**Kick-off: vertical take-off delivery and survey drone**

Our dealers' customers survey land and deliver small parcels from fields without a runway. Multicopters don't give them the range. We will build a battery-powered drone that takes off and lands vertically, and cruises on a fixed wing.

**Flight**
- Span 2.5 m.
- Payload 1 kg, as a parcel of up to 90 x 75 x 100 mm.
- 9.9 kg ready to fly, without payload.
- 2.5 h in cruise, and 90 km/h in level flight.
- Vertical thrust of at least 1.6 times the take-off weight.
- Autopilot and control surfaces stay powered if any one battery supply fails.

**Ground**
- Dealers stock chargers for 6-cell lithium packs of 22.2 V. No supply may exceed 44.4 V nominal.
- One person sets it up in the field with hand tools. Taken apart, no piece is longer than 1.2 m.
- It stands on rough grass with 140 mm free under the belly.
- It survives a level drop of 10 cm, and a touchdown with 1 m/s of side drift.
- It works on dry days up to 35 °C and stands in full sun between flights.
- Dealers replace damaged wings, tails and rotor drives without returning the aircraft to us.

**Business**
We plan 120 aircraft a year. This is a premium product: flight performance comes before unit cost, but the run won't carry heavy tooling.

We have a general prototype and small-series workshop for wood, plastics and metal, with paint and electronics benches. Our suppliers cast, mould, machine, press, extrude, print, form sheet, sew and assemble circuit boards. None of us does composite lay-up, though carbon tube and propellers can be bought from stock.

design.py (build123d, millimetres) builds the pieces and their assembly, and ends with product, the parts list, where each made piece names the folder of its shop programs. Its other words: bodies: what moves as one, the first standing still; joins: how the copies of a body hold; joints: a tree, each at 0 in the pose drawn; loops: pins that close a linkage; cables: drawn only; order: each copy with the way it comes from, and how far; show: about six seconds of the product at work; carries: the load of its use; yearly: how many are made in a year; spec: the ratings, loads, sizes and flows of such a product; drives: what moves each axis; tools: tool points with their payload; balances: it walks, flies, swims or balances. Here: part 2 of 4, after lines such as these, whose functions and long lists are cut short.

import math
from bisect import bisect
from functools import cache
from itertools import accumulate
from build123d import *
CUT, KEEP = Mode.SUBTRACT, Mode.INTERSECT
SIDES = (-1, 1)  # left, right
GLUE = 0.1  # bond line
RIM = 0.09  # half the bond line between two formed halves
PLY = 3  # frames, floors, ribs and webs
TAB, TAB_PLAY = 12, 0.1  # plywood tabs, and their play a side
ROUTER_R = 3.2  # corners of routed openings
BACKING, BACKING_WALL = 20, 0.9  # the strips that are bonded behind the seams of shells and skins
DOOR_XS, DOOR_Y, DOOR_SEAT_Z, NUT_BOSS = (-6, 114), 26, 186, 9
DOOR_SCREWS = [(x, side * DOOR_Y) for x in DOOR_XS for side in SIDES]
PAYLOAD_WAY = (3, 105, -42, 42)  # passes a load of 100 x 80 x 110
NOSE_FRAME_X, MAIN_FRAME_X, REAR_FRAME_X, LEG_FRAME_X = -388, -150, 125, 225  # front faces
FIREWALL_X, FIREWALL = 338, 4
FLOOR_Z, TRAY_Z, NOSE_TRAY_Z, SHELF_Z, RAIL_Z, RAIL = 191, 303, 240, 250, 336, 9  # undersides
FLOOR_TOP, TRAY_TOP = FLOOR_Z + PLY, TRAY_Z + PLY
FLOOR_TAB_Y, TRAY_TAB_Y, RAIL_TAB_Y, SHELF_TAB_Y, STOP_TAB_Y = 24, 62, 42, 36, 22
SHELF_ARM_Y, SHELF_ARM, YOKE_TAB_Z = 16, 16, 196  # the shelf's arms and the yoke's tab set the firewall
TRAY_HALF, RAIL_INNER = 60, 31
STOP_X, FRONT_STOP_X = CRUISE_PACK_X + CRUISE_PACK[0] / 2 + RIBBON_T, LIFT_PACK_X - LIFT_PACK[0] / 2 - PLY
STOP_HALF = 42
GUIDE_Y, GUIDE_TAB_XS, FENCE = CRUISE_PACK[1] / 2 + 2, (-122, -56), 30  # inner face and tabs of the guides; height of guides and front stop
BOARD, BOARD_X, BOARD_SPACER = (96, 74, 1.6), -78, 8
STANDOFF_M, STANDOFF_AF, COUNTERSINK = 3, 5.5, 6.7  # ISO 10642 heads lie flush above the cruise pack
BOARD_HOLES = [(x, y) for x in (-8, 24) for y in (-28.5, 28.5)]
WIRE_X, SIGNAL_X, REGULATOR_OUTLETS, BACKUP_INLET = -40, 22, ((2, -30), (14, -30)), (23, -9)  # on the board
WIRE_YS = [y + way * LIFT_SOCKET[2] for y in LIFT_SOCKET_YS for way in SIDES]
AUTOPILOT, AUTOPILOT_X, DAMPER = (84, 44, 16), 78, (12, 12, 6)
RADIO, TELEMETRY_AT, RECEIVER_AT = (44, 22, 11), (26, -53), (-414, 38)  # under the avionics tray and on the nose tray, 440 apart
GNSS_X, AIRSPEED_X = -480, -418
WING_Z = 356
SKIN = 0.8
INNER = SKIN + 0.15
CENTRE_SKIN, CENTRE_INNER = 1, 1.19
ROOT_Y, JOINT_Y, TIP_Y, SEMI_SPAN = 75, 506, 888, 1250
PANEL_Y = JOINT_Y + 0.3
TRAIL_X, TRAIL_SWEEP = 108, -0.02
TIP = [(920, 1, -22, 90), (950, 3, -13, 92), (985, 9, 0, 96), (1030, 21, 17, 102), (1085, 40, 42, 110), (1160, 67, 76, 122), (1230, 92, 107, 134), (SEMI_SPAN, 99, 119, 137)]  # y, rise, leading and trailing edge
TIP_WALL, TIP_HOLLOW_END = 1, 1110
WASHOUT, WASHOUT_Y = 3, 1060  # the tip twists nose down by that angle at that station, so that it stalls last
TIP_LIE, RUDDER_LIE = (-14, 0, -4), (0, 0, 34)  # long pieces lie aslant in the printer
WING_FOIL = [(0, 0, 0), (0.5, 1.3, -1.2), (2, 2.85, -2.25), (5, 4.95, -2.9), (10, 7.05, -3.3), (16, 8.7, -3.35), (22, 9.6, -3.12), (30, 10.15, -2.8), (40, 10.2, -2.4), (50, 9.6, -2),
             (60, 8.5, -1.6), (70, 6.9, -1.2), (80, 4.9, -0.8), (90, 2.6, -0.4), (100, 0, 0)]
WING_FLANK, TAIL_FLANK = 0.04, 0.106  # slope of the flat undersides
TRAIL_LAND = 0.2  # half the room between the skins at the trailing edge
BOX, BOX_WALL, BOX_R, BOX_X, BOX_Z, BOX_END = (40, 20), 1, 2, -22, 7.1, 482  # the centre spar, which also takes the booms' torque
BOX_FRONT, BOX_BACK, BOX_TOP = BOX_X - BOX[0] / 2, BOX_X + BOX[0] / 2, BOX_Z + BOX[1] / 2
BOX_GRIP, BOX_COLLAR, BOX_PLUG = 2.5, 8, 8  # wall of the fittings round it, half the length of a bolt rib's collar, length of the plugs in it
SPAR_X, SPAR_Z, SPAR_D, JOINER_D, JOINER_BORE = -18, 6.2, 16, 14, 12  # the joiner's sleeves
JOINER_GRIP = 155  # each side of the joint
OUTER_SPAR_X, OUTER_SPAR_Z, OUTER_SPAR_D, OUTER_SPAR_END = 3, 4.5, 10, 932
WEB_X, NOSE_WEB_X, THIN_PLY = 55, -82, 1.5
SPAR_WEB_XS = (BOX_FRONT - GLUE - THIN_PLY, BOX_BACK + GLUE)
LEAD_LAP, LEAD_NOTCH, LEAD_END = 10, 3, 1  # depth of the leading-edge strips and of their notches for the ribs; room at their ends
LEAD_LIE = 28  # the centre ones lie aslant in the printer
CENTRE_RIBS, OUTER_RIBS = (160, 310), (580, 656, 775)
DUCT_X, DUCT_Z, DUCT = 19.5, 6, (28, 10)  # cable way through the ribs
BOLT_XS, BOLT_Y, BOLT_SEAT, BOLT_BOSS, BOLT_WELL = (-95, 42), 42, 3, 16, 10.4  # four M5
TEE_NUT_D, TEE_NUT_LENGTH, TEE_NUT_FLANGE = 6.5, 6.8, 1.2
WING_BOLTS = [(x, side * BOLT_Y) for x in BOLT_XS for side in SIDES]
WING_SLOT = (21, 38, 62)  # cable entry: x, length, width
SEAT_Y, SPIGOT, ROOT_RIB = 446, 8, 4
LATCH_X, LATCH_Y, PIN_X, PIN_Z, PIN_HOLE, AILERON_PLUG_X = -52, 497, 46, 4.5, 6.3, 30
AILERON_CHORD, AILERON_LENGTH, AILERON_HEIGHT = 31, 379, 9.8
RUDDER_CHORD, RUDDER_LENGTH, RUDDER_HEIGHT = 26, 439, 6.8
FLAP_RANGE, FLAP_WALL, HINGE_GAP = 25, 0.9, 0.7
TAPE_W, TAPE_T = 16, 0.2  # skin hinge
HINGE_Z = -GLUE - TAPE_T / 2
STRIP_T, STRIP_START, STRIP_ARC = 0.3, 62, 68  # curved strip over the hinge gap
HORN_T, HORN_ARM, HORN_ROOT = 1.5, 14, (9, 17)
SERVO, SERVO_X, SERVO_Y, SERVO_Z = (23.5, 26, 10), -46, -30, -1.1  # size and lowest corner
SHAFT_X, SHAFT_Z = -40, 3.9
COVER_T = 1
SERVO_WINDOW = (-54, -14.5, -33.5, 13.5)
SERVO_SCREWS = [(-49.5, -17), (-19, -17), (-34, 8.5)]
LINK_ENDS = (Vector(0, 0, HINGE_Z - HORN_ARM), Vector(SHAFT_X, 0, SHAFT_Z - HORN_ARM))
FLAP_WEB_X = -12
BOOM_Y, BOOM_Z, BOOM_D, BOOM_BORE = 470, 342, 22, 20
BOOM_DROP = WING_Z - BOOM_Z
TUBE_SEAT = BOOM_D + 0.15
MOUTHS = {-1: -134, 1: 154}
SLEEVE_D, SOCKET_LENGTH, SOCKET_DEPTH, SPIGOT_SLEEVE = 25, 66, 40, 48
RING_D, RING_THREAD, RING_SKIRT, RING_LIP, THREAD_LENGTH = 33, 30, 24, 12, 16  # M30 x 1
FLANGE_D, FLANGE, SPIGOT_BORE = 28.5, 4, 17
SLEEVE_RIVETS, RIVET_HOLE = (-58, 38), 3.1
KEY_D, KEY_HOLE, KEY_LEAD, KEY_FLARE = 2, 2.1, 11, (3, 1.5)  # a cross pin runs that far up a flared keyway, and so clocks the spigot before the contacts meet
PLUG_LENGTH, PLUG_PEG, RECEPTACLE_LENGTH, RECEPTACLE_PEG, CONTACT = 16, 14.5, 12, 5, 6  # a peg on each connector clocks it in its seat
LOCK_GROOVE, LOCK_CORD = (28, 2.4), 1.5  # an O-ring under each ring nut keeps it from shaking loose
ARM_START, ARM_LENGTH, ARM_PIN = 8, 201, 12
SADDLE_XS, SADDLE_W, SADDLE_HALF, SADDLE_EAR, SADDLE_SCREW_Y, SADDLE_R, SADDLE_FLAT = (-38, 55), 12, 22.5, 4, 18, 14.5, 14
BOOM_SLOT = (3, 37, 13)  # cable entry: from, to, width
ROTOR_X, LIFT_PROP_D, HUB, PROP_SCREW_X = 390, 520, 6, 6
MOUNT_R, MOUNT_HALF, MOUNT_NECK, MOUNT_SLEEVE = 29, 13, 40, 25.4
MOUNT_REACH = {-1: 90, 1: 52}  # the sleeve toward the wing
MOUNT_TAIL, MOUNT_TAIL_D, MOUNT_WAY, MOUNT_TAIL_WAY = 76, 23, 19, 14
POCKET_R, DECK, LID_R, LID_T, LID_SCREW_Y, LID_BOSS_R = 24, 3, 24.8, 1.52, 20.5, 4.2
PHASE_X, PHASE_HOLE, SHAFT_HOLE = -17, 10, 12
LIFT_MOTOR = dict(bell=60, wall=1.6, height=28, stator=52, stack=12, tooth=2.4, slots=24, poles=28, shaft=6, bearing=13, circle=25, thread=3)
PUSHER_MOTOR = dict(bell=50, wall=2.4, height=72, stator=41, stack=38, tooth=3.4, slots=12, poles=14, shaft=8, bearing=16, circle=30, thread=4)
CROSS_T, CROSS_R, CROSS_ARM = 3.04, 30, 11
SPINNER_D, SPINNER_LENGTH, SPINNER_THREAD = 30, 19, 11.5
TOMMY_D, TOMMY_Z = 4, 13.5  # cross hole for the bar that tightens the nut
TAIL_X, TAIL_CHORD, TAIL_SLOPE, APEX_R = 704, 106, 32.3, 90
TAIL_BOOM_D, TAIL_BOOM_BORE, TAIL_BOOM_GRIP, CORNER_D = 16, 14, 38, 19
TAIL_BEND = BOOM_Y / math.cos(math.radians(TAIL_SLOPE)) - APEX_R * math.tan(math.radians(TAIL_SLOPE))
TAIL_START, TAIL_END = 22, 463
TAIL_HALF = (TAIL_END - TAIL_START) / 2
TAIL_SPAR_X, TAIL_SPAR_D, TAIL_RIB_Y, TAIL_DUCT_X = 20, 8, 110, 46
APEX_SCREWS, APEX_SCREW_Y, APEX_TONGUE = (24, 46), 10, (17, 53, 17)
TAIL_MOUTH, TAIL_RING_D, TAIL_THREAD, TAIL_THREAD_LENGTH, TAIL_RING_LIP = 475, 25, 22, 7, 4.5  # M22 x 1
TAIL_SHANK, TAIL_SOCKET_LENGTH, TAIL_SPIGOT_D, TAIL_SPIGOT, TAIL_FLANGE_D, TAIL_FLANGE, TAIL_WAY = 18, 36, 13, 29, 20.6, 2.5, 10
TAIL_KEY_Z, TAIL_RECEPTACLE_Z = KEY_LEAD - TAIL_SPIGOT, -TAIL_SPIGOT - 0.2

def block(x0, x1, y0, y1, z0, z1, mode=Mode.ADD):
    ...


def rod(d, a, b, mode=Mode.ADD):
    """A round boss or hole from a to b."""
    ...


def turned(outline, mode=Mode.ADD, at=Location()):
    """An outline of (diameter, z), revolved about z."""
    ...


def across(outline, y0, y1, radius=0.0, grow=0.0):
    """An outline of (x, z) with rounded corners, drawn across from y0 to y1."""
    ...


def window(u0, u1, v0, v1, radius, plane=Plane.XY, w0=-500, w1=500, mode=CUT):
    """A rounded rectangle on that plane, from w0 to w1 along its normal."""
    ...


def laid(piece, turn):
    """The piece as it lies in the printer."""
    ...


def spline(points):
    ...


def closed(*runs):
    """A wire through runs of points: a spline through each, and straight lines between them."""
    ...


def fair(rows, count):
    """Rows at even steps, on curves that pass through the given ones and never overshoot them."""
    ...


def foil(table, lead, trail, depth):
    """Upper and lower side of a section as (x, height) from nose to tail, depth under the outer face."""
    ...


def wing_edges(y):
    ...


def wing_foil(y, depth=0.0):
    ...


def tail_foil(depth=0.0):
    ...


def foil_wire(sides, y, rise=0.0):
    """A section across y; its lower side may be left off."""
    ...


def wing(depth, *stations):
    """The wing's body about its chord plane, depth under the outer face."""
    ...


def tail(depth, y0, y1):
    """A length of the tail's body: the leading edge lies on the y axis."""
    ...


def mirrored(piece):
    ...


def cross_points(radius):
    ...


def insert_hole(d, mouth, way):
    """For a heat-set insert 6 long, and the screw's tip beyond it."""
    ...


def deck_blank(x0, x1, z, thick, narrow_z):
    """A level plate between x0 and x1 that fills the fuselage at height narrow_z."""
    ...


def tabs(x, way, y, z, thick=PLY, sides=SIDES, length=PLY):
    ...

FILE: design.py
def stop_slots(x=STOP_X):
    for side in SIDES:
        window(x - TAB_PLAY, x + PLY + TAB_PLAY, side * STOP_TAB_Y - TAB / 2 - TAB_PLAY, side * STOP_TAB_Y + TAB / 2 + TAB_PLAY, 0)


def make_payload_plate():
    x0 = MAIN_FRAME_X + PLY
    with BuildPart() as plate:
        deck_blank(x0, REAR_FRAME_X, FLOOR_Z, PLY, FLOOR_Z)
        tabs(x0, -1, FLOOR_TAB_Y - TAB / 2 - TAB_PLAY, FLOOR_Z)
        tabs(REAR_FRAME_X, 1, FLOOR_TAB_Y, FLOOR_Z)
        for x in GUIDE_TAB_XS:
            for y in (GUIDE_Y, -GUIDE_Y - PLY):
                window(x - TAB / 2 - TAB_PLAY, x + TAB / 2 + TAB_PLAY, y - TAB_PLAY, y + PLY + TAB_PLAY, 0)
        stop_slots()
        window(*PAYLOAD_WAY, 3)
        for x in (-113, -55):
            window(x - 23, x + 23, -38, 38, 10)
        for x, y in DOOR_SCREWS:
            rod(4.5, (x, y, FLOOR_Z), (x, y, FLOOR_TOP), CUT)
    return plate.part


def make_battery_stop():
    with BuildPart() as stop:
        block(STOP_X, STOP_X + PLY, -STOP_HALF, STOP_HALF, FLOOR_TOP, TRAY_Z)
        for side in SIDES:
            block(STOP_X, STOP_X + PLY, side * STOP_TAB_Y - TAB / 2, side * STOP_TAB_Y + TAB / 2, FLOOR_Z, TRAY_TOP)
        window(-27, 27, FLOOR_TOP + 18, TRAY_Z - 18, 14, Plane.YZ)
    return stop.part


def make_front_stop():
    with BuildPart() as stop:
        window(-STOP_HALF, STOP_HALF, FLOOR_Z - 10, FLOOR_TOP + FENCE, 8, Plane.YZ, FRONT_STOP_X, FRONT_STOP_X + PLY, Mode.ADD)
        block(FRONT_STOP_X, FRONT_STOP_X + PLY, -50, 50, 0, FLOOR_TOP, CUT)
        for side in SIDES:
            block(FRONT_STOP_X, FRONT_STOP_X + PLY, side * STOP_TAB_Y - TAB / 2, side * STOP_TAB_Y + TAB / 2, FLOOR_Z, FLOOR_TOP)
    return stop.part


def make_battery_guide():
    with BuildPart() as guide:
        block(MAIN_FRAME_X + PLY + GLUE, STOP_X, 0, PLY, FLOOR_TOP, FLOOR_TOP + FENCE)
        for x in GUIDE_TAB_XS:
            block(x - TAB / 2, x + TAB / 2, 0, PLY, FLOOR_Z, FLOOR_TOP)
    return guide.part


def make_nut_bar():
    """Lies on the payload plate and holds two of the door's inserts"""
    with BuildPart() as bar:
        window(-6, 6, -DOOR_Y - 7, DOOR_Y + 7, 5, w0=0, w1=2, mode=Mode.ADD)
        block(-1, 1, -DOOR_Y, DOOR_Y, 0, NUT_BOSS - 2)
        for side in SIDES:
            rod(10, (0, side * DOOR_Y, 0), (0, side * DOOR_Y, NUT_BOSS))
            insert_hole(4, (0, side * DOOR_Y, 0), (0, 0, 1))
    return bar.part


def tray_blank():
    x0 = MAIN_FRAME_X + PLY
    with BuildPart() as tray:
        block(x0, REAR_FRAME_X, -TRAY_HALF, TRAY_HALF, TRAY_Z, TRAY_TOP)
        for x, way in ((x0, -1), (REAR_FRAME_X, 1)):
            for side in SIDES:
                block(x - way * 14, x, side * TRAY_HALF, side * (TRAY_TAB_Y + TAB / 2 + 3), TRAY_Z, TRAY_TOP)
            tabs(x, way, TRAY_TAB_Y, TRAY_Z)
        stop_slots()
        window(x0 + 10, STOP_X - 9, -21, 21, 10)
        window(STOP_X + 12, 32, -32, 48, 10)
        window(AUTOPILOT_X - 23, AUTOPILOT_X + 23, -20, 20, 10)
        window(54, 112, -52, -28, 8)
        window(42, REAR_FRAME_X - 5, 28, 52, 5)
    return tray.part


def make_avionics_tray():
    with BuildPart() as tray:
        add(tray_blank())
        for x, y in BOARD_HOLES:
            turned([(0, 0), (COUNTERSINK, 0), (3.4, (COUNTERSINK - 3.4) / 2), (3.4, PLY), (0, PLY)], CUT, Pos(BOARD_X + x, y, TRAY_Z))
    return tray.part


def make_wing_rail():
    x0 = MAIN_FRAME_X + PLY
    with BuildPart() as rail:
        deck_blank(x0, REAR_FRAME_X, RAIL_Z, RAIL, RAIL_Z + RAIL)
        block(x0 - 1, REAR_FRAME_X + 1, RAIL_INNER, 100, 300, 400, KEEP)
        tabs(x0, -1, RAIL_TAB_Y, RAIL_Z, RAIL, (1,))
        tabs(REAR_FRAME_X, 1, RAIL_TAB_Y, RAIL_Z, RAIL, (1,))
        window(BOLT_XS[0] + 22, BOLT_XS[1] - 22, RAIL_INNER - 30, RAIL_INNER + 22, 16)
        window(BOLT_XS[1] + 22, REAR_FRAME_X - 16, RAIL_INNER - 30, RAIL_INNER + 16, 16)
        for x in BOLT_XS:
            rod(TEE_NUT_D + 0.3, (x, BOLT_Y, RAIL_Z), (x, BOLT_Y, RAIL_Z + RAIL), CUT)
    return rail.part


def make_nose_tray():
    with BuildPart() as tray:
        deck_blank(GNSS_X - 32, NOSE_FRAME_X, NOSE_TRAY_Z, PLY, NOSE_TRAY_Z + PLY)
        tabs(NOSE_FRAME_X, 1, SHELF_TAB_Y, NOSE_TRAY_Z)
        window(-456, -398, -60, -20, 10)
        window(GNSS_X - 18, GNSS_X + 18, -18, 18, 17)
        window(RECEIVER_AT[0] - 14, RECEIVER_AT[0] + 14, 20, 60, 8)
    return tray.part


def make_rear_shelf():
    """Spaces the leg frame from the rear frame; its two arms go on through it and carry the firewall"""
    x0 = REAR_FRAME_X + PLY
    with BuildPart() as shelf:
        deck_blank(x0, LEG_FRAME_X, SHELF_Z, PLY, SHELF_Z)
        tabs(x0, -1, SHELF_TAB_Y, SHELF_Z)
        for side in SIDES:
            block(LEG_FRAME_X, FIREWALL_X, side * SHELF_ARM_Y - SHELF_ARM / 2, side * SHELF_ARM_Y + SHELF_ARM / 2, SHELF_Z, SHELF_Z + PLY)
        tabs(FIREWALL_X, 1, SHELF_ARM_Y, SHELF_Z, length=FIREWALL)
        window(x0 + 9, LEG_FRAME_X - 12, -48, 48, 14)
    return shelf.part


def make_distribution_board():
    with BuildPart() as board:
        with BuildSketch():
            RectangleRounded(*BOARD[:2], 3)
            with Locations(*BOARD_HOLES):
                Circle(1.6, mode=CUT)
            with Locations(*((WIRE_X, y) for y in WIRE_YS)):
                Circle(2.2, mode=CUT)
        extrude(amount=BOARD[2])
    return board.part


def make_motor_cross():
    with BuildPart() as cross:
        with BuildSketch():
            Circle(10)
            for angle in (45, 135):
                SlotCenterToCenter(2 * CROSS_R, CROSS_ARM, rotation=angle)
            Circle(7.5, mode=CUT)
            with Locations(*cross_points(CROSS_R), *cross_points(PUSHER_MOTOR["circle"] / 2)):
                Circle(2.25, mode=CUT)
        extrude(amount=CROSS_T)
    return cross.part


def spinner_outline():
    """Radius and height of the dome, from its rim to its tip."""
    return (SPINNER_D / 2, 4), (SPINNER_D / 2 - 4, 13), (4, SPINNER_LENGTH)


def make_spinner_nut():
    rim, shoulder, tip = spinner_outline()
    with BuildPart() as spinner:
        with BuildSketch(Plane.XZ):
            with BuildLine():
                Polyline(tip, (0, tip[1]), (0, 0), (rim[0] - 0.5, 0), (rim[0], 0.5), rim)
                ThreePointArc(rim, shoulder, tip)
            make_face()
        revolve(axis=Axis.Z)
        turned([(0, 0), (8, 0), (8, SPINNER_THREAD), (6.8, SPINNER_THREAD), (6.8, 14), (0, 15.2)], CUT)  # M8
        rod(TOMMY_D, (-SPINNER_D, 0, TOMMY_Z), (SPINNER_D, 0, TOMMY_Z), CUT)
    return spinner.part


# ---- Wing. Its pieces are built about the chord plane, the handed ones for the right side.

def skin(sections, side):
    """The upper (0) or lower (1) skin through sections of (y, outer face, inner face)."""
    rim, wires = RIM * (1 - 2 * side), []
    for y, *faces in sections:
        outer, inner = ([(face[side][0][0], y, rim)] + [(x, y, h) for x, h in face[side][1:]] for face in faces)
        wires.append(closed(outer, [(outer[-1][0], y, rim), (inner[-1][0], y, rim)], inner[::-1]))
    return Solid.make_loft(wires, ruled=True)


def wing_skin(stations, side, wall=SKIN):
    return skin([(y, wing_foil(y), wing_foil(y, wall)) for y in stations], side)


def centre_stations(end):
    return -end, -ROOT_Y, ROOT_Y, end


def hinge_frame(trail, y, chord, flank, sweep):
    """The frame of a control surface: on the underside, one flap chord ahead of the trailing edge."""
    along = Vector(sweep, 1, 0).normalized()
    aft = Vector(1, -sweep, flank).normalized()
    edge = Vector(trail, y, -TRAIL_LAND - SKIN + SKIN * flank)
    return Location(Plane(edge - aft * chord, x_dir=aft, z_dir=aft.cross(along)))


def aileron_frame(side):
    y = (PANEL_Y + TIP_Y) / 2
    return hinge_frame(wing_edges(y)[1], side * (y + AILERON_CHORD * abs(TRAIL_SWEEP)), AILERON_CHORD, WING_FLANK, side * TRAIL_SWEEP)


def rudder_frame():
    return hinge_frame(TAIL_CHORD, 0, RUDDER_CHORD, TAIL_FLANK, 0)


def behind(frame, x):
    """Cuts away all that lies aft of x in a hinge's frame."""
    add(frame * Solid.make_box(200, 1400, 100, Plane((x, -700, -50))), mode=CUT)


def level(frame, x=0.0, z=0.0):
    """The level plane through that point of a hinge's frame, with its y along the hinge."""
    return Plane((frame * Pos(x, 0, z)).position, x_dir=Plane(frame).y_dir.cross(Vector(0, 0, 1)), z_dir=(0, 0, 1))


def hinge_line(frame, height, lower):
    return level(frame, -HINGE_GAP, 0 if lower else height)


def hinged_skin(blank, frame, height, lower):
    """A skin cut back to its hinge line; a lower one has the servo's window."""
    with BuildPart() as sheet:
        add(blank)
        behind(hinge_line(frame, height, lower).location, 0)
        if lower:
            window(*servo_outline(0.3), level(frame), -12, 12)
    return sheet.part


def make_centre_skin_upper():
    with BuildPart() as upper:
        add(wing_skin(centre_stations(JOINT_Y), 0, CENTRE_SKIN))
        for x, y in WING_BOLTS:
            rod(BOLT_WELL + 0.6, (x, y, 0), (x, y, 40), CUT)
    return upper.part


def make_centre_skin_lower():
    x, length, width = WING_SLOT
    with BuildPart() as lower:
        add(wing_skin(centre_stations(SEAT_Y - 0.3), 1, CENTRE_SKIN))
        window(x - length / 2, x + length / 2, -width / 2, width / 2, 8)
        for x, y in WING_BOLTS:
            rod(BOLT_BOSS + 0.6, (x, y, -20), (x, y, 0), CUT)
    return lower.part


def outer_skin(side, lower):
    return hinged_skin(wing_skin(sorted((side * PANEL_Y, side * TIP_Y)), lower), aileron_frame(side), AILERON_HEIGHT, lower)


def make_outer_skin_upper_left():
    return outer_skin(-1, 0)


def make_outer_skin_upper_right():
    return outer_skin(1, 0)


def make_outer_skin_lower_left():
    return outer_skin(-1, 1)


def make_outer_skin_lower_right():
    return outer_skin(1, 1)


def span_hole(d, x, z, y0=-1300, y1=1300):
    rod(d, (x, y0, z), (x, y1, z), CUT)


def duct(y0=-1300, y1=1300):
    window(DUCT_X - DUCT[0] / 2, DUCT_X + DUCT[0] / 2, DUCT_Z - DUCT[1] / 2, DUCT_Z + DUCT[1] / 2, 4, Plane.XZ, -y1, -y0)


def spar_box(grow, y0, y1, mode=CUT):
    """The centre spar's section, grown by that much, from y0 to y1."""
    window(BOX_FRONT - grow, BOX_BACK + grow, BOX_TOP - BOX[1] - grow, BOX_TOP + grow, BOX_R + grow, Plane.XZ, -y1, -y0, mode)


def nose_of(sides, y):
    """The front part of a section."""
    return foil_wire([side[:7] for side in sides], y)


def rib_nose(x, sides):
    """Steps a rib's nose down ahead of x, so that it enters the leading-edge strip."""
    block(-200, x, -20, 20, -20, 40, CUT)
    extrude(Face(nose_of(sides, -PLY / 2)), PLY, dir=(0, 1, 0))


def rib_blank(y, depth):
    """A flat rib for the station y, centred on y = 0."""
    extrude(Face(foil_wire(wing_foil(y + PLY / 2, depth), -PLY / 2)), PLY, dir=(0, 1, 0))
    rib_nose(wing_edges(y)[0] + LEAD_LAP - LEAD_NOTCH + GLUE, wing_foil(y + PLY / 2, depth + BACKING_WALL + GLUE))


def leading_strip(body, hollow, lead, stations, ribs):
    """Laps both skins behind their seam at the leading edge, which lies at lead(y). Its notches set the ribs' stations"""
    with BuildPart() as strip:
        add(body)
        add(Solid.make_loft([nose_of(hollow(y), y) for y in stations], ruled=True), mode=CUT)
        with BuildSketch():
            Polygon((300, stations[0]), (300, stations[-1]), *((lead(y) + LEAD_LAP, y) for y in stations[::-1]), align=None)
        extrude(amount=40, both=True, mode=CUT)
        for y in ribs:
            block(lead(y) + LEAD_LAP - LEAD_NOTCH, 300, y - PLY / 2 - GLUE, y + PLY / 2 + GLUE, -20, 40, CUT)
    return strip.part


def wing_strip(depth, stations, ribs):
    return leading_strip(wing(depth, *stations), lambda y: wing_foil(y, depth + BACKING_WALL), lambda y: wing_edges(y)[0], stations, ribs)


def strip_lie(side):
    return Rot(0, 0, -side * LEAD_LIE)


@cache
def make_centre_strip_right():
    return laid(wing_strip(CENTRE_INNER, (LEAD_END / 2, ROOT_Y, SEAT_Y - SPIGOT - LEAD_END), CENTRE_RIBS), strip_lie(1))


def make_centre_strip_left():
    return mirrored(make_centre_strip_right())


@cache
def make_outer_strip_right():
    return wing_strip(INNER, (PANEL_Y + ROOT_RIB + LEAD_END, TIP_Y - SPIGOT - LEAD_END), OUTER_RIBS)


def make_outer_strip_left():
    return mirrored(make_outer_strip_right())


def make_centre_spar():
    with BuildPart() as spar:
        spar_box(0, -BOX_END, BOX_END, Mode.ADD)
        spar_box(-BOX_WALL, -BOX_END, BOX_END)
    return spar.part


def make_spar_bush():
    """Fills the spar round a joiner sleeve, which lies on the spar's floor"""
    with BuildPart() as bush:
        spar_box(-BOX_WALL - GLUE, 0, BOX_PLUG, Mode.ADD)
        span_hole(SPAR_D + 2 * GLUE, SPAR_X, SPAR_Z)
        block(SPAR_X - 5, SPAR_X + 5, 0, BOX_PLUG, -20, SPAR_Z, CUT)
        window(BOX_FRONT + 3.5, SPAR_X - SPAR_D / 2 - 2.5, BOX_Z - 6.5, BOX_Z + 6.5, 3, Plane.XZ)
    return bush.part


def make_bolt_rib():
    """An I-beam that takes the spar's lift and torque to two wing bolts"""
    foot, lead = RAIL_Z + RAIL - WING_Z, wing_edges(0)[0]
    with BuildPart() as rib:
        block(BOLT_XS[0], BOLT_XS[1], -BOX_COLLAR, BOX_COLLAR, -20, 40)
        add(wing(CENTRE_INNER + 1.5, -20, 20), mode=CUT)
        block(-200, 200, -PLY / 2, PLY / 2, -20, 40)
        for x in BOLT_XS:
            rod(BOLT_BOSS, (x, 0, foot), (x, 0, 30))
        block(BOX_FRONT - BOX_GRIP, BOX_BACK + BOX_GRIP, -BOX_COLLAR, BOX_COLLAR, -20, BOX_TOP + BOX_GRIP)
        for x in (BOX_FRONT - BOX_GRIP, BOX_BACK):
            block(x, x + BOX_GRIP, -BOX_COLLAR, BOX_COLLAR, BOX_TOP, 40)
        add(wing(CENTRE_INNER, -20, 20), mode=KEEP)
        rib_nose(lead + LEAD_LAP + GLUE, wing_foil(0, CENTRE_INNER + BACKING_WALL + GLUE))
        for x in BOLT_XS:
            rod(BOLT_BOSS, (x, 0, foot), (x, 0, 1))
            rod(BOLT_WELL, (x, 0, BOLT_SEAT), (x, 0, 40), CUT)
            rod(5.5, (x, 0, foot), (x, 0, 40), CUT)
        block(WEB_X - GLUE, 200, -20, 20, -20, 40, CUT)
        spar_box(GLUE, -20, 20)
        duct()
    return rib.part


def centre_rib(y):
    """Drops over the spar into the notches of its webs"""
    with BuildPart() as rib:
        rib_blank(y, CENTRE_INNER)
        block(WEB_X - GLUE, 200, -5, 5, -20, 40, CUT)
        block(SPAR_WEB_XS[0] - GLUE, SPAR_WEB_XS[1] + THIN_PLY + GLUE, -5, 5, -20, BOX_TOP + GLUE, CUT)
        if y < CENTRE_RIBS[-1]:
            block(NOSE_WEB_X - GLUE, NOSE_WEB_X + THIN_PLY + GLUE, -5, 5, -20, BOX_Z + GLUE, CUT)
        duct()
        window(NOSE_WEB_X + 8, BOX_FRONT - 8, 0, 12, 5, Plane.XZ)
    return rib.part


def make_centre_rib_inner():
    return centre_rib(CENTRE_RIBS[0])


def make_centre_rib_outer():
    return centre_rib(CENTRE_RIBS[1])


def room_at(sides, x):
    """Top and bottom of a section at x."""
    return [spline(side).find_intersection_points(Axis((x, 0, 0), (0, 1, 0)))[0].Y for side in sides]


def span_web(x, thick, ys, slot, kinks=range(ROOT_Y, JOINT_Y, 30), foot=CENTRE_INNER):
    """A flat web between the centre skins with its front face at x, standing foot above the wing's underside. It runs through the stations ys, and has two slots in each bay."""
    stations = [ys[0], *sorted(side * y for side in SIDES for y in kinks if ys[0] < side * y < ys[-1]), ys[-1]]
    rooms = [list(zip(*(room_at((wing_foil(y, CENTRE_INNER)[0], wing_foil(y, foot)[1]), face) for face in (x, x + thick)))) for y in stations]
    with BuildSketch(Plane.YZ.offset(x)) as face:
        Polygon(*((y, max(lows)) for y, (_, lows) in zip(stations, rooms)), *[(y, min(highs)) for y, (highs, _) in zip(stations, rooms)][::-1], align=None)
    extrude(face.sketch, thick, dir=(1, 0, 0))
    for y0, y1 in zip(ys, ys[1:]):
        for a, b in ((y0 + 12, (y0 + y1) / 2 - 4), ((y0 + y1) / 2 + 4, y1 - 12)):
            window(a, b, *slot, 3, Plane.YZ)


def make_centre_web():
    half = (BOLT_Y, *CENTRE_RIBS, SEAT_Y - SPIGOT - GLUE)
    with BuildPart() as web:
        span_web(WEB_X, PLY, sorted(side * y for side in SIDES for y in half), (1.5, 8))
    return web.part


def spar_web(x, **edges):
    """Ties the skins to the spar, and spaces bolt rib, ribs and boom seat along it"""
    with BuildPart() as web:
        span_web(x, THIN_PLY, (BOLT_Y + BOX_COLLAR + GLUE, *CENTRE_RIBS, SEAT_Y - SPIGOT - GLUE), (BOX_Z - 6, BOX_Z + 6), **edges)
        for y in CENTRE_RIBS:
            block(x - 1, x + 3, y - PLY / 2 - GLUE, y + PLY / 2 + GLUE, BOX_TOP, 40, CUT)
    return web.part


def make_front_spar_web():
    return spar_web(SPAR_WEB_XS[0], kinks=(ROOT_Y, CENTRE_RIBS[-1]), foot=CENTRE_SKIN + GLUE / 2)


def make_rear_spar_web():
    return spar_web(SPAR_WEB_XS[1])


def make_nose_web():
    inner, outer = CENTRE_RIBS
    with BuildPart() as web:
        span_web(NOSE_WEB_X, THIN_PLY, (BOLT_Y + BOX_COLLAR + GLUE, inner, outer - PLY / 2 - GLUE), (0, 10))
        block(NOSE_WEB_X - 1, NOSE_WEB_X + 3, inner - PLY / 2 - GLUE, inner + PLY / 2 + GLUE, BOX_Z, 40, CUT)
    return web.part


def connector_seat(y0, y1, peg):
    """The bore of an aileron connector, with a groove for its peg from the joint to the station peg."""
    span_hole(TAIL_WAY, AILERON_PLUG_X, DUCT_Z, y0, y1)
    block(AILERON_PLUG_X, AILERON_PLUG_X + TAIL_WAY / 2 + 1.2, JOINT_Y, peg + math.copysign(KEY_HOLE / 2, peg - JOINT_Y), DUCT_Z - KEY_HOLE / 2, DUCT_Z + KEY_HOLE / 2, CUT)


@cache
def make_boom_seat_right():
    """Closes the end of the centre section and carries the boom and the outer panel. A channel and a plug clock it on the spar, and a rib stops it"""
    y0, axis, way = SEAT_Y - SPIGOT, -BOOM_DROP, BOOM_SLOT[2] / 2 + 1
    with BuildPart() as belly:
        add(wing(0, SEAT_Y, JOINT_Y))
        block(-200, 200, 0, 600, 0, 50, CUT)
    with BuildPart() as pocket:
        add(wing(2.4, y0 + PLY, JOINT_Y - 2))
        block(-64, 72, y0 + PLY, JOINT_Y - 2, 3, 40)
        block(-70, 76, 0, 600, -20, 40, KEEP)
        rod(BOOM_D + 3.4, (-100, BOOM_Y, axis), (100, BOOM_Y, axis), CUT)
        block(BOX_FRONT - BOX_GRIP, BOX_BACK + BOX_GRIP, 0, BOX_END, -20, 40, CUT)
        block(-200, 200, BOX_END, BOX_END + PLY, -20, 40, CUT)
        span_hole(SPAR_D + 3.6, SPAR_X, SPAR_Z)
        block(SPAR_X - 4, SPAR_X + 4, 0, 600, -20, SPAR_Z, CUT)
        block(LATCH_X - 9, LATCH_X + 9, LATCH_Y - 8, 600, -20, 11, CUT)
        block(AILERON_PLUG_X - 7, PIN_X + 6, JOINT_Y - 17, 600, -20, 13, CUT)
    with BuildPart() as seat:
        add(wing(CENTRE_INNER, y0, JOINT_Y))
        block(82, 200, 0, 600, -20, 40, CUT)
        add(belly.part)
        add(pocket.part, mode=CUT)
        for x in SADDLE_XS:  # the saddles' ears bear on these bosses and on their inserts
            window(x - 7, x + 7, BOOM_Y - SADDLE_HALF, BOOM_Y + SADDLE_HALF, 2, w0=axis, w1=-1, mode=Mode.ADD)
            for side in SIDES:
                rod(4, (x, BOOM_Y + side * SADDLE_SCREW_Y, axis), (x, BOOM_Y + side * SADDLE_SCREW_Y, axis + 6), CUT)
                rod(3.2, (x, BOOM_Y + side * SADDLE_SCREW_Y, axis), (x, BOOM_Y + side * SADDLE_SCREW_Y, axis + 8), CUT)
        rod(TUBE_SEAT, (-120, BOOM_Y, axis), (120, BOOM_Y, axis), CUT)
        rod(SLEEVE_D + 0.6, (-120, BOOM_Y, axis), (MOUTHS[-1] + SOCKET_LENGTH + 0.5, BOOM_Y, axis), CUT)
        window(*BOOM_SLOT[:2], BOOM_Y - way, BOOM_Y + way, 6, w0=-20, w1=5)
        spar_box(GLUE, y0 - 1, BOX_END)
        block(BOX_FRONT - GLUE, BOX_BACK + GLUE, y0 - 1, BOX_END, BOX_Z, 40, CUT)
        block(BOX_FRONT - GLUE, BOX_BACK + GLUE, BOOM_Y - way, BOOM_Y + way, -20, BOX_Z, CUT)
        add(Pos(0, BOX_END - BOX_PLUG, 0) * make_spar_bush())
        span_hole(SPAR_D + 2 * GLUE, SPAR_X, SPAR_Z, BOX_END)
        duct(y0 - 1, y0 + PLY + 1)
        span_hole(5, AILERON_PLUG_X, DUCT_Z, BOX_END - 1)
        connector_seat(JOINT_Y - 18, JOINT_Y, JOINT_Y - RECEPTACLE_PEG)
        span_hole(PIN_HOLE, PIN_X, PIN_Z, JOINT_Y - 18)
        block(LATCH_X - 6.2, LATCH_X + 6.2, LATCH_Y - 5.5, 600, 0, 8.3, CUT)
        rod(3.4, (LATCH_X, LATCH_Y, -20), (LATCH_X, LATCH_Y, 14), CUT)
        rod(6.4, (LATCH_X, LATCH_Y, -20), (LATCH_X, LATCH_Y, -4), CUT)
    return seat.part


def make_boom_seat_left():
    return mirrored(make_boom_seat_right())


@cache
def make_root_rib_right():
    """Closes the outer panel. Its tongue takes the retaining screw"""
    with BuildPart() as rib:
        block(-200, 200, PANEL_Y, PANEL_Y + ROOT_RIB, -20, 40)
        block(AILERON_PLUG_X - 6.5, PIN_X + 5, PANEL_Y, PANEL_Y + PLUG_LENGTH + 1, -20, 40)
        rod(OUTER_SPAR_D + 4, (OUTER_SPAR_X, PANEL_Y, OUTER_SPAR_Z), (OUTER_SPAR_X, PANEL_Y + 12, OUTER_SPAR_Z))
        add(wing(INNER, PANEL_Y, PANEL_Y + 30), mode=KEEP)
        behind(aileron_frame(1), FLAP_WEB_X - GLUE)
        block(LATCH_X - 6, LATCH_X + 6, LATCH_Y - 5, PANEL_Y + 1, 0, 8)
        rod(4, (LATCH_X, LATCH_Y, 0), (LATCH_X, LATCH_Y, 6), CUT)
        rod(3.2, (LATCH_X, LATCH_Y, 0), (LATCH_X, LATCH_Y, 8), CUT)
        span_hole(SPAR_D + 2 * GLUE, SPAR_X, SPAR_Z)
        span_hole(OUTER_SPAR_D + 2 * GLUE, OUTER_SPAR_X, OUTER_SPAR_Z, PANEL_Y + 2)
        connector_seat(JOINT_Y, JOINT_Y + 30, PANEL_Y + PLUG_PEG)
        span_hole(PIN_HOLE, PIN_X, PIN_Z, 0, JOINT_Y + 15)
    return rib.part


def make_root_rib_left():
    return mirrored(make_root_rib_right())


def outer_rib(y):
    hinge = aileron_frame(1)
    low, high = ((hinge * Pos(FLAP_WEB_X - GLUE / 2, y + PLY / 2 - hinge.position.Y, z)).position for z in (-5, 30))
    with BuildPart() as rib:
        rib_blank(y, INNER)
        add(across([(low.X, low.Z), (200, low.Z), (200, high.Z), (high.X, high.Z)], -5, 5), mode=CUT)
        span_hole(OUTER_SPAR_D + 2 * GLUE, OUTER_SPAR_X, OUTER_SPAR_Z)
        if y < JOINT_Y + JOINER_GRIP:
            span_hole(SPAR_D + 2 * GLUE, SPAR_X, SPAR_Z)
        window(AILERON_PLUG_X - 17, AILERON_PLUG_X + 4, 1.5, 8.5, 3, Plane.XZ)
    return rib.part


def make_outer_rib_root():
    return outer_rib(OUTER_RIBS[0])


def make_outer_rib_middle():
    return outer_rib(OUTER_RIBS[1])


def make_outer_rib_tip():
    return outer_rib(OUTER_RIBS[2])


def flap_web(length, tops):
    """The rear web ahead of a hinge, in that hinge's frame, with its height at each end"""
    with BuildPart() as web:
        with BuildSketch(Plane.YZ.offset(FLAP_WEB_X)):
            Polygon((-length / 2, INNER), (length / 2, INNER), (length / 2, tops[1]), (-length / 2, tops[0]), align=None)
        extrude(amount=PLY)
    return web.part


def make_aileron_web():
    return flap_web(AILERON_LENGTH - 2 * SPIGOT, (12.2, 11.5))


def tip_lie(side):
    return Rot(side * TIP_LIE[0], 0, side * TIP_LIE[2])


def tip_foil(y, lead, trail, depth):
    """A section of the tip, washed out about its quarter chord."""
    slope = math.tan(math.radians(WASHOUT * min((y - TIP_Y) / (WASHOUT_Y - TIP_Y), 1)))
    return [[(x, h + slope * (x - lead - (trail - lead) / 4)) for x, h in side] for side in foil(WING_FOIL, lead, trail, depth)]

@cache
def make_wing_tip_right():
    y0 = TIP_Y + 0.2
    rows = fair([(y0, 0, *wing_edges(y0)), *TIP], 13)
    with BuildPart() as spigot:
        add(wing(INNER, TIP_Y - SPIGOT, y0 + 1))
        behind(aileron_frame(1), FLAP_WEB_X - GLUE)
    with BuildPart() as hollow:
        add(Solid.make_loft([foil_wire([side[:-2] for side in tip_foil(y, lead, trail, TIP_WALL)], y, rise) for y, rise, lead, trail in rows[:11]]))
        block(-100, 200, y0 + 2.5, TIP_HOLLOW_END, -20, 80, KEEP)
        block(OUTER_SPAR_X - 6.3, OUTER_SPAR_X + 6.3, 0, OUTER_SPAR_END + 2, -20, 40, CUT)
    with BuildPart() as tip:
        add(Solid.make_loft([foil_wire(tip_foil(y, lead, trail, 0), y, rise) for y, rise, lead, trail in rows]))
        add(spigot.part)
        add(hollow.part, mode=CUT)
        span_hole(OUTER_SPAR_D + 2 * GLUE, OUTER_SPAR_X, OUTER_SPAR_Z, 0, OUTER_SPAR_END)
        window(OUTER_SPAR_X + 10, OUTER_SPAR_X + 36, 1, 8, 3, Plane.XZ, -y0 - 4, 0)
        span_hole(6, OUTER_SPAR_X - 14, OUTER_SPAR_Z - 1, 0, y0 + 4)
    return laid(tip.part, tip_lie(1))


def make_wing_tip_left():
    return mirrored(make_wing_tip_right())


# ---- Control surfaces and their drives, in the frame of the hinge

def strip_radius(height):
    """Outside radius of the gap strip, which slides under the upper skin."""
    return height - 0.2


def flap_outline(chord, height):
    """Foot, trailing edge and crown of a flap; its front leans back so that it can rise."""
    crown = 0.55 * height
    return [(HINGE_GAP, 0), (chord, 0), (chord, 1.9), (crown, 1.9 + (height + SKIN - 1.9) * (chord - crown) / chord)]


def flap(chord, length, height):
    foot, heel, edge, crown = flap_outline(chord, height)
    angle = math.radians(STRIP_START)
    with BuildPart() as surface:
        add(across([foot, heel, edge, crown], -length / 2, length / 2))
        lip = strip_radius(height) - STRIP_T - GLUE / 2
        sector = [(0, HINGE_Z), *((20 * math.cos(a), HINGE_Z + 20 * math.sin(a)) for a in (angle - 0.25, angle + 0.3))]
        with BuildPart(mode=Mode.ADD):  # the round lip that the gap strip is bonded on
            add(across(sector, -length / 2, length / 2))
            rod(2 * lip, (0, -length, HINGE_Z), (0, length, HINGE_Z), KEEP)
            rod(2 * lip - 2.4, (0, -length, HINGE_Z), (0, length, HINGE_Z), CUT)
        for side in SIDES:  # hollow each side of the horn
            add(across([(foot[0] + 1.7, FLAP_WALL), (chord * 0.62, FLAP_WALL), (chord * 0.62, 1.9 + (crown[1] - 1.9) * 0.38 * chord / (chord - crown[0]) - FLAP_WALL - 0.1), (crown[0] + 1, crown[1] - FLAP_WALL - 0.4)], side * 8, side * length), mode=CUT)
        block(HORN_ROOT[0] - GLUE, HORN_ROOT[1] + GLUE, -HORN_T / 2 - GLUE, HORN_T / 2 + GLUE, -1, 3, CUT)
    return surface.part


def make_aileron():
    return flap(AILERON_CHORD, AILERON_LENGTH, AILERON_HEIGHT)


def make_ruddervator():
    return laid(flap(RUDDER_CHORD, RUDDER_LENGTH, RUDDER_HEIGHT), Rot(RUDDER_LIE))


def gap_strip(length, height):
    r, start = strip_radius(height), math.radians(STRIP_START)
    with BuildPart() as strip:
        add(across([(0, HINGE_Z), *((20 * math.cos(a), HINGE_Z + 20 * math.sin(a)) for a in (start, start + math.radians(STRIP_ARC)))], -length / 2, length / 2))
        rod(2 * r, (0, -length, HINGE_Z), (0, length, HINGE_Z), KEEP)
        rod(2 * (r - STRIP_T), (0, -length, HINGE_Z), (0, length, HINGE_Z), CUT)
    return strip.part


def make_aileron_strip():
    return gap_strip(AILERON_LENGTH, AILERON_HEIGHT)


def make_ruddervator_strip():
    return gap_strip(RUDDER_LENGTH, RUDDER_HEIGHT)


def hinge_tape(length):
    with BuildPart() as tape:
        block(-TAPE_W / 2, TAPE_W / 2, -length / 2, length / 2, -GLUE - TAPE_T, -GLUE)
    return tape.part


def make_aileron_hinge():
    return hinge_tape(AILERON_LENGTH)


def make_ruddervator_hinge():
    return hinge_tape(RUDDER_LENGTH)


def make_horn():
    (x0, x1), eye = HORN_ROOT, LINK_ENDS[0].Z
    with BuildPart() as horn:
        with BuildSketch(Plane.XZ):
            Polygon((x0, 2.9), (x0, -2), (0, eye + 3), (-3, eye + 1.5), (-3, eye - 3), (3, eye - 3), (x1 + 3, -2), (x1 + 3, 0), (x1, 0), (x1, 2.9), align=None)
            with Locations((0, eye)):
                Circle(1.1, mode=CUT)
        extrude(amount=HORN_T / 2, both=True)
    return horn.part


def servo_outline(grow):
    x0, x1, y0, y1 = SERVO_WINDOW
    return x0 - grow, x1 + grow, y0 - grow, y1 + grow, ROUTER_R + grow


def make_servo_frame():
    top = 7.6
    with BuildPart() as frame:
        window(*servo_outline(3), w0=SERVO_Z, w1=-GLUE, mode=Mode.ADD)
        window(*servo_outline(-0.3), w0=SERVO_Z, w1=top, mode=Mode.ADD)
        block(SERVO_X - 0.2, SERVO_X + SERVO[0] + 0.2, SERVO_Y - 0.2, 4.5, -5, 10, CUT)
        block(SERVO_X - 6.2, SERVO_X + SERVO[0] + 6.2, SERVO_SCREWS[0][1] - 3.2, SERVO_SCREWS[0][1] + 3.2, -5, SERVO_Z + 1.5, CUT)
        block(SERVO_X + 8, SERVO_X + 16, SERVO_Y - 5, SERVO_Y, 1.5, 10, CUT)  # the lead's way out
        for x, y in SERVO_SCREWS:
            rod(1.7, (x, y, -5), (x, y, 10), CUT)
    return frame.part


def make_servo_cover():
    with BuildPart() as cover:
        window(*servo_outline(3), w0=SERVO_Z - COVER_T, w1=SERVO_Z, mode=Mode.ADD)
        window(SHAFT_X - 8, SHAFT_X + 8, -2, 2, 1.5)
        for x, y in SERVO_SCREWS:
            rod(2.4, (x, y, -5), (x, y, 0), CUT)
    return cover.part


# ---- Tail. Skins, ribs and flaps are built about the middle of a panel.

def tail_skin(lower):
    return hinged_skin(skin([(y, tail_foil(), tail_foil(SKIN)) for y in (-TAIL_HALF, TAIL_HALF)], lower), rudder_frame(), RUDDER_HEIGHT, lower)


def make_tail_skin_upper():
    return tail_skin(0)


def make_tail_skin_lower():
    return tail_skin(1)


TAIL_WEB_FACE = (rudder_frame() * Pos(FLAP_WEB_X, 0, 8.5)).position.X - GLUE


def make_tail_rib():
    with BuildPart() as rib:
        add(tail(INNER, -PLY / 2, PLY / 2))
        rib_nose(LEAD_LAP - LEAD_NOTCH + GLUE, tail_foil(INNER + BACKING_WALL + GLUE))
        behind(rudder_frame(), FLAP_WEB_X - GLUE)
        span_hole(TAIL_SPAR_D + 2 * GLUE, TAIL_SPAR_X, 0)
        window(TAIL_SPAR_X + 8, TAIL_DUCT_X + 5, -2.5, 2.5, 2.4, Plane.XZ)
    return rib.part


def make_tail_web():
    return flap_web(2 * (TAIL_HALF - SPIGOT - 0.3), (8.45, 8.45))


def make_tail_strip():
    ends = [side * (TAIL_HALF - SPIGOT - 0.3) for side in SIDES]
    return laid(leading_strip(tail(INNER, *ends), lambda y: tail_foil(INNER + BACKING_WALL), lambda y: 0, ends, (-TAIL_RIB_Y, TAIL_RIB_Y)), Rot(RUDDER_LIE))


def tail_spigot(y0, y1):
    with BuildPart() as spigot:
        add(tail(INNER, y0, y1))
        block(TAIL_WEB_FACE - 1, 200, -600, 600, -20, 20, CUT)
    return spigot.part


def make_tail_corner():
    """Takes the tail boom; the same piece serves both sides."""
    r, y1 = CORNER_D / 2, TAIL_START - 0.2
    with BuildPart() as corner:
        with BuildSketch():
            with BuildLine():
                taper = Spline((TAIL_BOOM_GRIP + 12, r), (82, 0.74 * r), (TAIL_CHORD + 2, 1.5), tangents=((1, 0), (1, -0.3)))
                Polyline(taper @ 1, (TAIL_CHORD + 2, 0), (-3, 0), (-3, r - 0.6), (-1, r), taper @ 0)
            make_face()
        revolve(axis=Axis.X)
        add(tail(0, 0.5, y1))
        add(tail_spigot(y1 - 1, TAIL_START + SPIGOT))
        rod(TAIL_BOOM_D + 0.15, (-5, 0, 0), (TAIL_BOOM_GRIP, 0, 0), CUT)
        rod(TAIL_BOOM_BORE - 1, (0, 0, 0), (TAIL_DUCT_X + 14, 0, 0), CUT)
        window(TAIL_BOOM_GRIP + 1, TAIL_DUCT_X + 12, -3, 3, 2.5, Plane.XZ, -50, 0)
        rod(9, (TAIL_DUCT_X, 0, 0), (86, 0, 0), CUT)
        window(TAIL_SPAR_X + 7, TAIL_DUCT_X, -3.5, 3.5, 2.5, Plane.XZ, -50, -CORNER_D / 2 - 2)
        span_hole(TAIL_SPAR_D + 2 * GLUE, TAIL_SPAR_X, 0, TAIL_START - 10)
    return corner.part


APEX_Z = BOOM_Z + BOOM_Y * math.tan(math.radians(TAIL_SLOPE)) - APEX_R * (1 / math.cos(math.radians(TAIL_SLOPE)) - 1)


def apex_half(boss):
    """The left half of the rounded apex, about its top: a bend, a straight length and a spigot. It is solid for boss mm beside the joint."""
    pivot = Axis((0, 0, -APEX_R), (1, 0, 0))
    y0 = TAIL_END - TAIL_BEND + 0.2
    core = lambda y: Face(foil_wire([side[:-2] for side in tail_foil(1)], y))
    with BuildPart() as stub:
        add(tail(0, y0, 0))
        add(tail_spigot(y0 - 0.2 - SPIGOT, y0 + 1))
        add(Solid.extrude(core(y0 + 2), (0, -y0, 0)), mode=CUT)
        rod(TAIL_SPAR_D + 3, (TAIL_SPAR_X, y0, 0), (TAIL_SPAR_X, y0 + 12, 0))
        span_hole(TAIL_SPAR_D + 2 * GLUE, TAIL_SPAR_X, 0, -200, y0 + 9.8)
        window(TAIL_SPAR_X + 8, 60, -3, 3, 2.8, Plane.XZ, 1, 200)
    with BuildPart() as hollow:
        add(Solid.revolve(core(0), TAIL_SLOPE + 5, pivot))
        block(-5, 200, -1.5, 5, -50, 50, CUT)
        block(APEX_TONGUE[0] - 2, APEX_TONGUE[1] + 2, -boss, 5, -50, 50, CUT)
    with BuildPart() as half:
        add(Solid.revolve(Face(foil_wire(tail_foil(), 0)), TAIL_SLOPE, pivot))
        add(hollow.part, mode=CUT)
        add(stub.part.rotate(pivot, TAIL_SLOPE))
    return half.part


def make_apex_left():
    """Carries the tongue"""
    x0, x1, reach = APEX_TONGUE
    with BuildPart() as apex:
        add(apex_half(6))
        block(x0, x1, -1, reach, -2.6, 1.4)
        for x in APEX_SCREWS:
            rod(4, (x, APEX_SCREW_Y, -3), (x, APEX_SCREW_Y, 2), CUT)
    return apex.part


def make_apex_right():
    """Takes the tongue, and two screws from below"""
    x0, x1, reach = APEX_TONGUE
    with BuildPart() as apex:
        add(mirrored(apex_half(reach + 2)))
        for x in APEX_SCREWS:
            rod(8, (x, APEX_SCREW_Y, -7.6), (x, APEX_SCREW_Y, -3))
            rod(3.4, (x, APEX_SCREW_Y, -9), (x, APEX_SCREW_Y, 2.6), CUT)
            rod(6.2, (x, APEX_SCREW_Y, -9), (x, APEX_SCREW_Y, -6.4), CUT)
        block(x0 - 0.2, x1 + 0.2, -1, reach + 0.5, -2.6, 1.6, CUT)
    return apex.part


# ---- Booms. Turned pieces are drawn as (diameter, z) outlines: the outside, then the bore.

LEAD = 0.5  # lead-in chamfers
SOCKET_OUTSIDE = [(RING_THREAD - 1.4, 0), (RING_THREAD, -0.7), (RING_THREAD, -THREAD_LENGTH), (LOCK_GROOVE[0], -THREAD_LENGTH), (LOCK_GROOVE[0], -THREAD_LENGTH - LOCK_GROOVE[1]),
                  (RING_THREAD, -THREAD_LENGTH - LOCK_GROOVE[1]), (RING_THREAD, 3 - RING_SKIRT), (SLEEVE_D, -RING_SKIRT), (SLEEVE_D, LEAD - SOCKET_LENGTH), (SLEEVE_D - 0.6, -SOCKET_LENGTH)]
SOCKET_INSIDE = [(BOOM_BORE + 2 * LEAD, 0), (BOOM_BORE, -LEAD), (BOOM_BORE, -SOCKET_DEPTH), (TUBE_SEAT, -SOCKET_DEPTH), (TUBE_SEAT, LEAD - SOCKET_LENGTH), (TUBE_SEAT + 0.8, -SOCKET_LENGTH)]
SPIGOT_OUTSIDE = [(BOOM_BORE - 1.2, 1 - SOCKET_DEPTH), (BOOM_BORE - 0.06, 2 - SOCKET_DEPTH), (BOOM_BORE - 0.06, 0), (FLANGE_D, 0), (FLANGE_D, FLANGE), (SLEEVE_D, FLANGE), (SLEEVE_D, SPIGOT_SLEEVE - LEAD), (SLEEVE_D - 0.6, SPIGOT_SLEEVE)]
SPIGOT_INSIDE = [(SPIGOT_BORE + 0.6, 1 - SOCKET_DEPTH), (SPIGOT_BORE, 1.3 - SOCKET_DEPTH), (SPIGOT_BORE, ARM_START), (TUBE_SEAT, ARM_START), (TUBE_SEAT, SPIGOT_SLEEVE - LEAD), (TUBE_SEAT + 0.8, SPIGOT_SLEEVE)]
RING_OUTSIDE = [(RING_D - 1, -RING_SKIRT), (RING_D, LEAD - RING_SKIRT), (RING_D, RING_LIP - 4), (SLEEVE_D + 3, RING_LIP)]
RING_INSIDE = [(RING_THREAD + 1.2, -RING_SKIRT), (RING_THREAD + 0.4, 1.2 - RING_SKIRT), (RING_THREAD + 0.4, -THREAD_LENGTH), (RING_THREAD, -THREAD_LENGTH), (RING_THREAD, 1), (RING_THREAD + 0.4, 1), (RING_THREAD + 0.4, FLANGE),
               (SLEEVE_D + 0.3, FLANGE), (SLEEVE_D + 0.3, RING_LIP)]
TAIL_SHOULDER = ROTOR_X + MOUNT_TAIL - TAIL_MOUTH
MOUNT_KEY_X = ROTOR_X - TAIL_MOUTH - TAIL_KEY_Z  # the tail key also pins the socket in the mount
TAIL_SOCKET_OUTSIDE = [(TAIL_THREAD - 1.4, 0), (TAIL_THREAD, -0.7), (TAIL_THREAD, 0.8 - TAIL_THREAD_LENGTH), (TAIL_THREAD - 1.6, -TAIL_THREAD_LENGTH), (TAIL_THREAD - 1.6, TAIL_SHOULDER), (TAIL_SHANK, TAIL_SHOULDER),
                       (TAIL_SHANK, LEAD - TAIL_SOCKET_LENGTH), (TAIL_SHANK - 1, -TAIL_SOCKET_LENGTH)]
TAIL_SOCKET_INSIDE = [(TAIL_SPIGOT_D + 0.6, 0), (TAIL_SPIGOT_D, -0.3), (TAIL_SPIGOT_D, -TAIL_SPIGOT - 1), (TAIL_WAY, -TAIL_SPIGOT - 1), (TAIL_WAY, -TAIL_SOCKET_LENGTH)]
TAIL_SPIGOT_OUTSIDE = [(TAIL_SPIGOT_D - 1.2, -TAIL_SPIGOT), (TAIL_SPIGOT_D - 0.06, 1 - TAIL_SPIGOT), (TAIL_SPIGOT_D - 0.06, 0), (TAIL_FLANGE_D, 0), (TAIL_FLANGE_D, TAIL_FLANGE), (TAIL_BOOM_BORE - 0.15, TAIL_FLANGE),
                       (TAIL_BOOM_BORE - 0.15, TAIL_SPIGOT - LEAD), (TAIL_BOOM_BORE - 1.2, TAIL_SPIGOT)]
TAIL_SPIGOT_INSIDE = [(TAIL_WAY, -TAIL_SPIGOT), (TAIL_WAY, TAIL_SPIGOT)]
TAIL_RING_OUTSIDE = [(TAIL_RING_D - 0.6, -TAIL_THREAD_LENGTH), (TAIL_RING_D, 0.3 - TAIL_THREAD_LENGTH), (TAIL_RING_D, TAIL_RING_LIP - 1), (TAIL_RING_D - 2, TAIL_RING_LIP)]
TAIL_RING_INSIDE = [(TAIL_THREAD + 0.6, -TAIL_THREAD_LENGTH), (TAIL_THREAD, 0.3 - TAIL_THREAD_LENGTH), (TAIL_THREAD, 0), (TAIL_THREAD + 0.4, 0), (TAIL_THREAD + 0.4, TAIL_FLANGE), (TAIL_BOOM_D + 0.3, TAIL_FLANGE), (TAIL_BOOM_D + 0.3, TAIL_RING_LIP)]
ARM_NOSE = SPIGOT_OUTSIDE[0][1]
ARM_KEY_Z = ARM_NOSE + KEY_LEAD
TAIL_NOTCH = TAIL_RECEPTACLE_Z - RECEPTACLE_PEG + TAIL_SOCKET_LENGTH
NOTCH_FLARE = (0.5, 0.3)


def keyway_side(length, flare):
    """One side of a keyway, from its flared mouth to its round end: distance from the mouth, half width."""
    return [(0, KEY_HOLE / 2 + flare[1]), (flare[0], KEY_HOLE / 2), (length, KEY_HOLE / 2)]


def keyway(mouth, length, flare):
    """A keyway through the wall on +x, which runs up z from an end face."""
    side = [(0, half, mouth + s) for s, half in keyway_side(length, flare)]
    add(Solid.extrude(Face(Wire.make_polygon(side + [(0, -y, z) for _, y, z in side[::-1]])), (20, 0, 0)), mode=CUT)
    rod(KEY_HOLE, (0, 0, mouth + length), (20, 0, mouth + length), CUT)


def make_arm_socket():
    with BuildPart() as socket:
        turned(SOCKET_OUTSIDE + SOCKET_INSIDE[::-1])
        rod(RIVET_HOLE, (0, 0, SLEEVE_RIVETS[0]), (20, 0, SLEEVE_RIVETS[0]), CUT)
        rod(KEY_HOLE, (0, 0, ARM_KEY_Z), (20, 0, ARM_KEY_Z), CUT)
    return socket.part


def make_arm_spigot():
    with BuildPart() as spigot:
        turned(SPIGOT_OUTSIDE + SPIGOT_INSIDE[::-1])
        rod(RIVET_HOLE, (0, 0, SLEEVE_RIVETS[1]), (20, 0, SLEEVE_RIVETS[1]), CUT)
        keyway(ARM_NOSE, PLUG_PEG, KEY_FLARE)
    return spigot.part


def make_arm_ring():
    with BuildPart() as ring:
        turned(RING_OUTSIDE + RING_INSIDE[::-1])
    return ring.part


def make_tail_socket():
    with BuildPart() as socket:
        turned(TAIL_SOCKET_OUTSIDE + TAIL_SOCKET_INSIDE[::-1])
        rod(KEY_HOLE, (0, 0, TAIL_KEY_Z), (20, 0, TAIL_KEY_Z), CUT)
        keyway(-TAIL_SOCKET_LENGTH, TAIL_NOTCH, NOTCH_FLARE)
    return socket.part


def make_tail_spigot():
    with BuildPart() as spigot:
        turned(TAIL_SPIGOT_OUTSIDE + TAIL_SPIGOT_INSIDE[::-1])
        keyway(-TAIL_SPIGOT, PLUG_PEG, KEY_FLARE)
    return spigot.part


def make_tail_ring():
    with BuildPart() as ring:
        turned(TAIL_RING_OUTSIDE + TAIL_RING_INSIDE[::-1])
    return ring.part


def make_saddle():
    """Straps the boom into its bonded bed under the wing; the screw in its middle sets the boom while the bond cures"""
    with BuildPart() as saddle:
        with BuildSketch() as face:
            Circle(SADDLE_R)
            Rectangle(2 * SADDLE_HALF, 2 * SADDLE_EAR)
            with Locations((0, -SADDLE_FLAT / 2)):
                Rectangle(100, SADDLE_FLAT, mode=KEEP)
            fillet([v for v in face.vertices() if abs(v.Y + SADDLE_EAR) < 0.01 and abs(v.X) < SADDLE_R], 1.6)
            Circle(BOOM_D / 2, mode=CUT)
        extrude(amount=SADDLE_W / 2, both=True)
        for side in SIDES:
            rod(3.4, (side * SADDLE_SCREW_Y, 1, 0), (side * SADDLE_SCREW_Y, -10, 0), CUT)
        rod(3, (0, 0, 0), (0, -20, 0), CUT)
    return saddle.part


def neck_tangent(radius):
    """Where the cone from a sleeve of that radius touches the mount's ball."""
    angle = math.atan2(radius, MOUNT_NECK) + math.acos(MOUNT_R / math.hypot(MOUNT_NECK, radius))
    return MOUNT_R * math.cos(angle), MOUNT_R * math.sin(angle)


def mount_seat(end):
    """How far from the rotor's axis the arm tube ends."""
    return ROTOR_X - abs(MOUTHS[end]) - ARM_START - ARM_LENGTH


def motor_mount(end):
    """A turned ball with its sleeves, milled flat above and below. The controller lies in its pocket. +x points to the wing."""
    r, aft, reach = MOUNT_SLEEVE / 2, MOUNT_TAIL_D / 2, MOUNT_REACH[end]
    fore = neck_tangent(r)
    with BuildPart() as mount:
        with BuildSketch():
            with BuildLine():
                Polyline((0, 0), (reach, 0), (reach, r - LEAD), (reach - LEAD, r), (MOUNT_NECK, r), fore)
                if end > 0:
                    x, y = neck_tangent(aft)
                    ThreePointArc(fore, (0, MOUNT_R), (-x, y))
                    Polyline((-x, y), (-MOUNT_NECK, aft), (LEAD - MOUNT_TAIL, aft), (-MOUNT_TAIL, aft - LEAD), (-MOUNT_TAIL, 0), (0, 0))
                else:
                    nose = (-math.sqrt(MOUNT_R ** 2 - 16), 4)
                    ThreePointArc(fore, (0, MOUNT_R), nose)
                    Polyline(nose, (nose[0], 0), (0, 0))
            make_face()
        revolve(axis=Axis.X)
        block(-100, 100, -40, 40, -MOUNT_HALF, MOUNT_HALF, KEEP)
        along = Rot(0, 90, 0)
        turned([(0, reach), (TUBE_SEAT + 0.8, reach), (TUBE_SEAT, reach - LEAD), (TUBE_SEAT, mount_seat(end)), (MOUNT_WAY, mount_seat(end)), (MOUNT_WAY, 18), (0, 18)], CUT, along)
        if end > 0:
            floor = MOUNT_TAIL - TAIL_SOCKET_LENGTH - TAIL_SHOULDER - 0.5
            turned([(0, -MOUNT_TAIL), (TAIL_SHANK + 0.9, -MOUNT_TAIL), (TAIL_SHANK + 0.1, LEAD - MOUNT_TAIL), (TAIL_SHANK + 0.1, -floor), (MOUNT_TAIL_WAY, -floor), (MOUNT_TAIL_WAY, -18), (0, -18)], CUT, along)
            rod(KEY_HOLE, (MOUNT_KEY_X, 0, 0), (MOUNT_KEY_X, 0, -20), CUT)
        extrude(pocket_face().moved(Pos(0, 0, -MOUNT_HALF)), 2 * MOUNT_HALF - DECK, dir=(0, 0, 1), mode=CUT)
        rod(2 * LID_R + 0.3, (0, 0, -MOUNT_HALF), (0, 0, LID_T - MOUNT_HALF), CUT)
        for side in SIDES:
            turned([(0, -MOUNT_HALF), (3, -MOUNT_HALF), (3, -4), (2.5, -4), (2.5, -2), (0, -1.3)], CUT, Pos(0, side * LID_SCREW_Y, 0))
        for d, (x, y) in deck_holes():
            rod(d, (x, y, 0), (x, y, MOUNT_HALF), CUT)
        rod(RIVET_HOLE, (mount_seat(end) + ARM_PIN, 0, 0), (mount_seat(end) + ARM_PIN, 0, -20), CUT)
    return mount.part


def deck_holes():
    return [(SHAFT_HOLE, (0, 0)), (PHASE_HOLE, (PHASE_X, 0)), *((3.4, at) for at in cross_points(LIFT_MOTOR["circle"] / 2))]


@cache
def pocket_face():
    with BuildSketch() as pocket:
        Circle(POCKET_R)
        with Locations((0, -LID_SCREW_Y), (0, LID_SCREW_Y)):
            Circle(LID_BOSS_R, mode=CUT)
        fillet([v for v in pocket.vertices() if 1 < abs(v.X) < 2 * LID_BOSS_R], 5)
    return pocket.sketch.face()
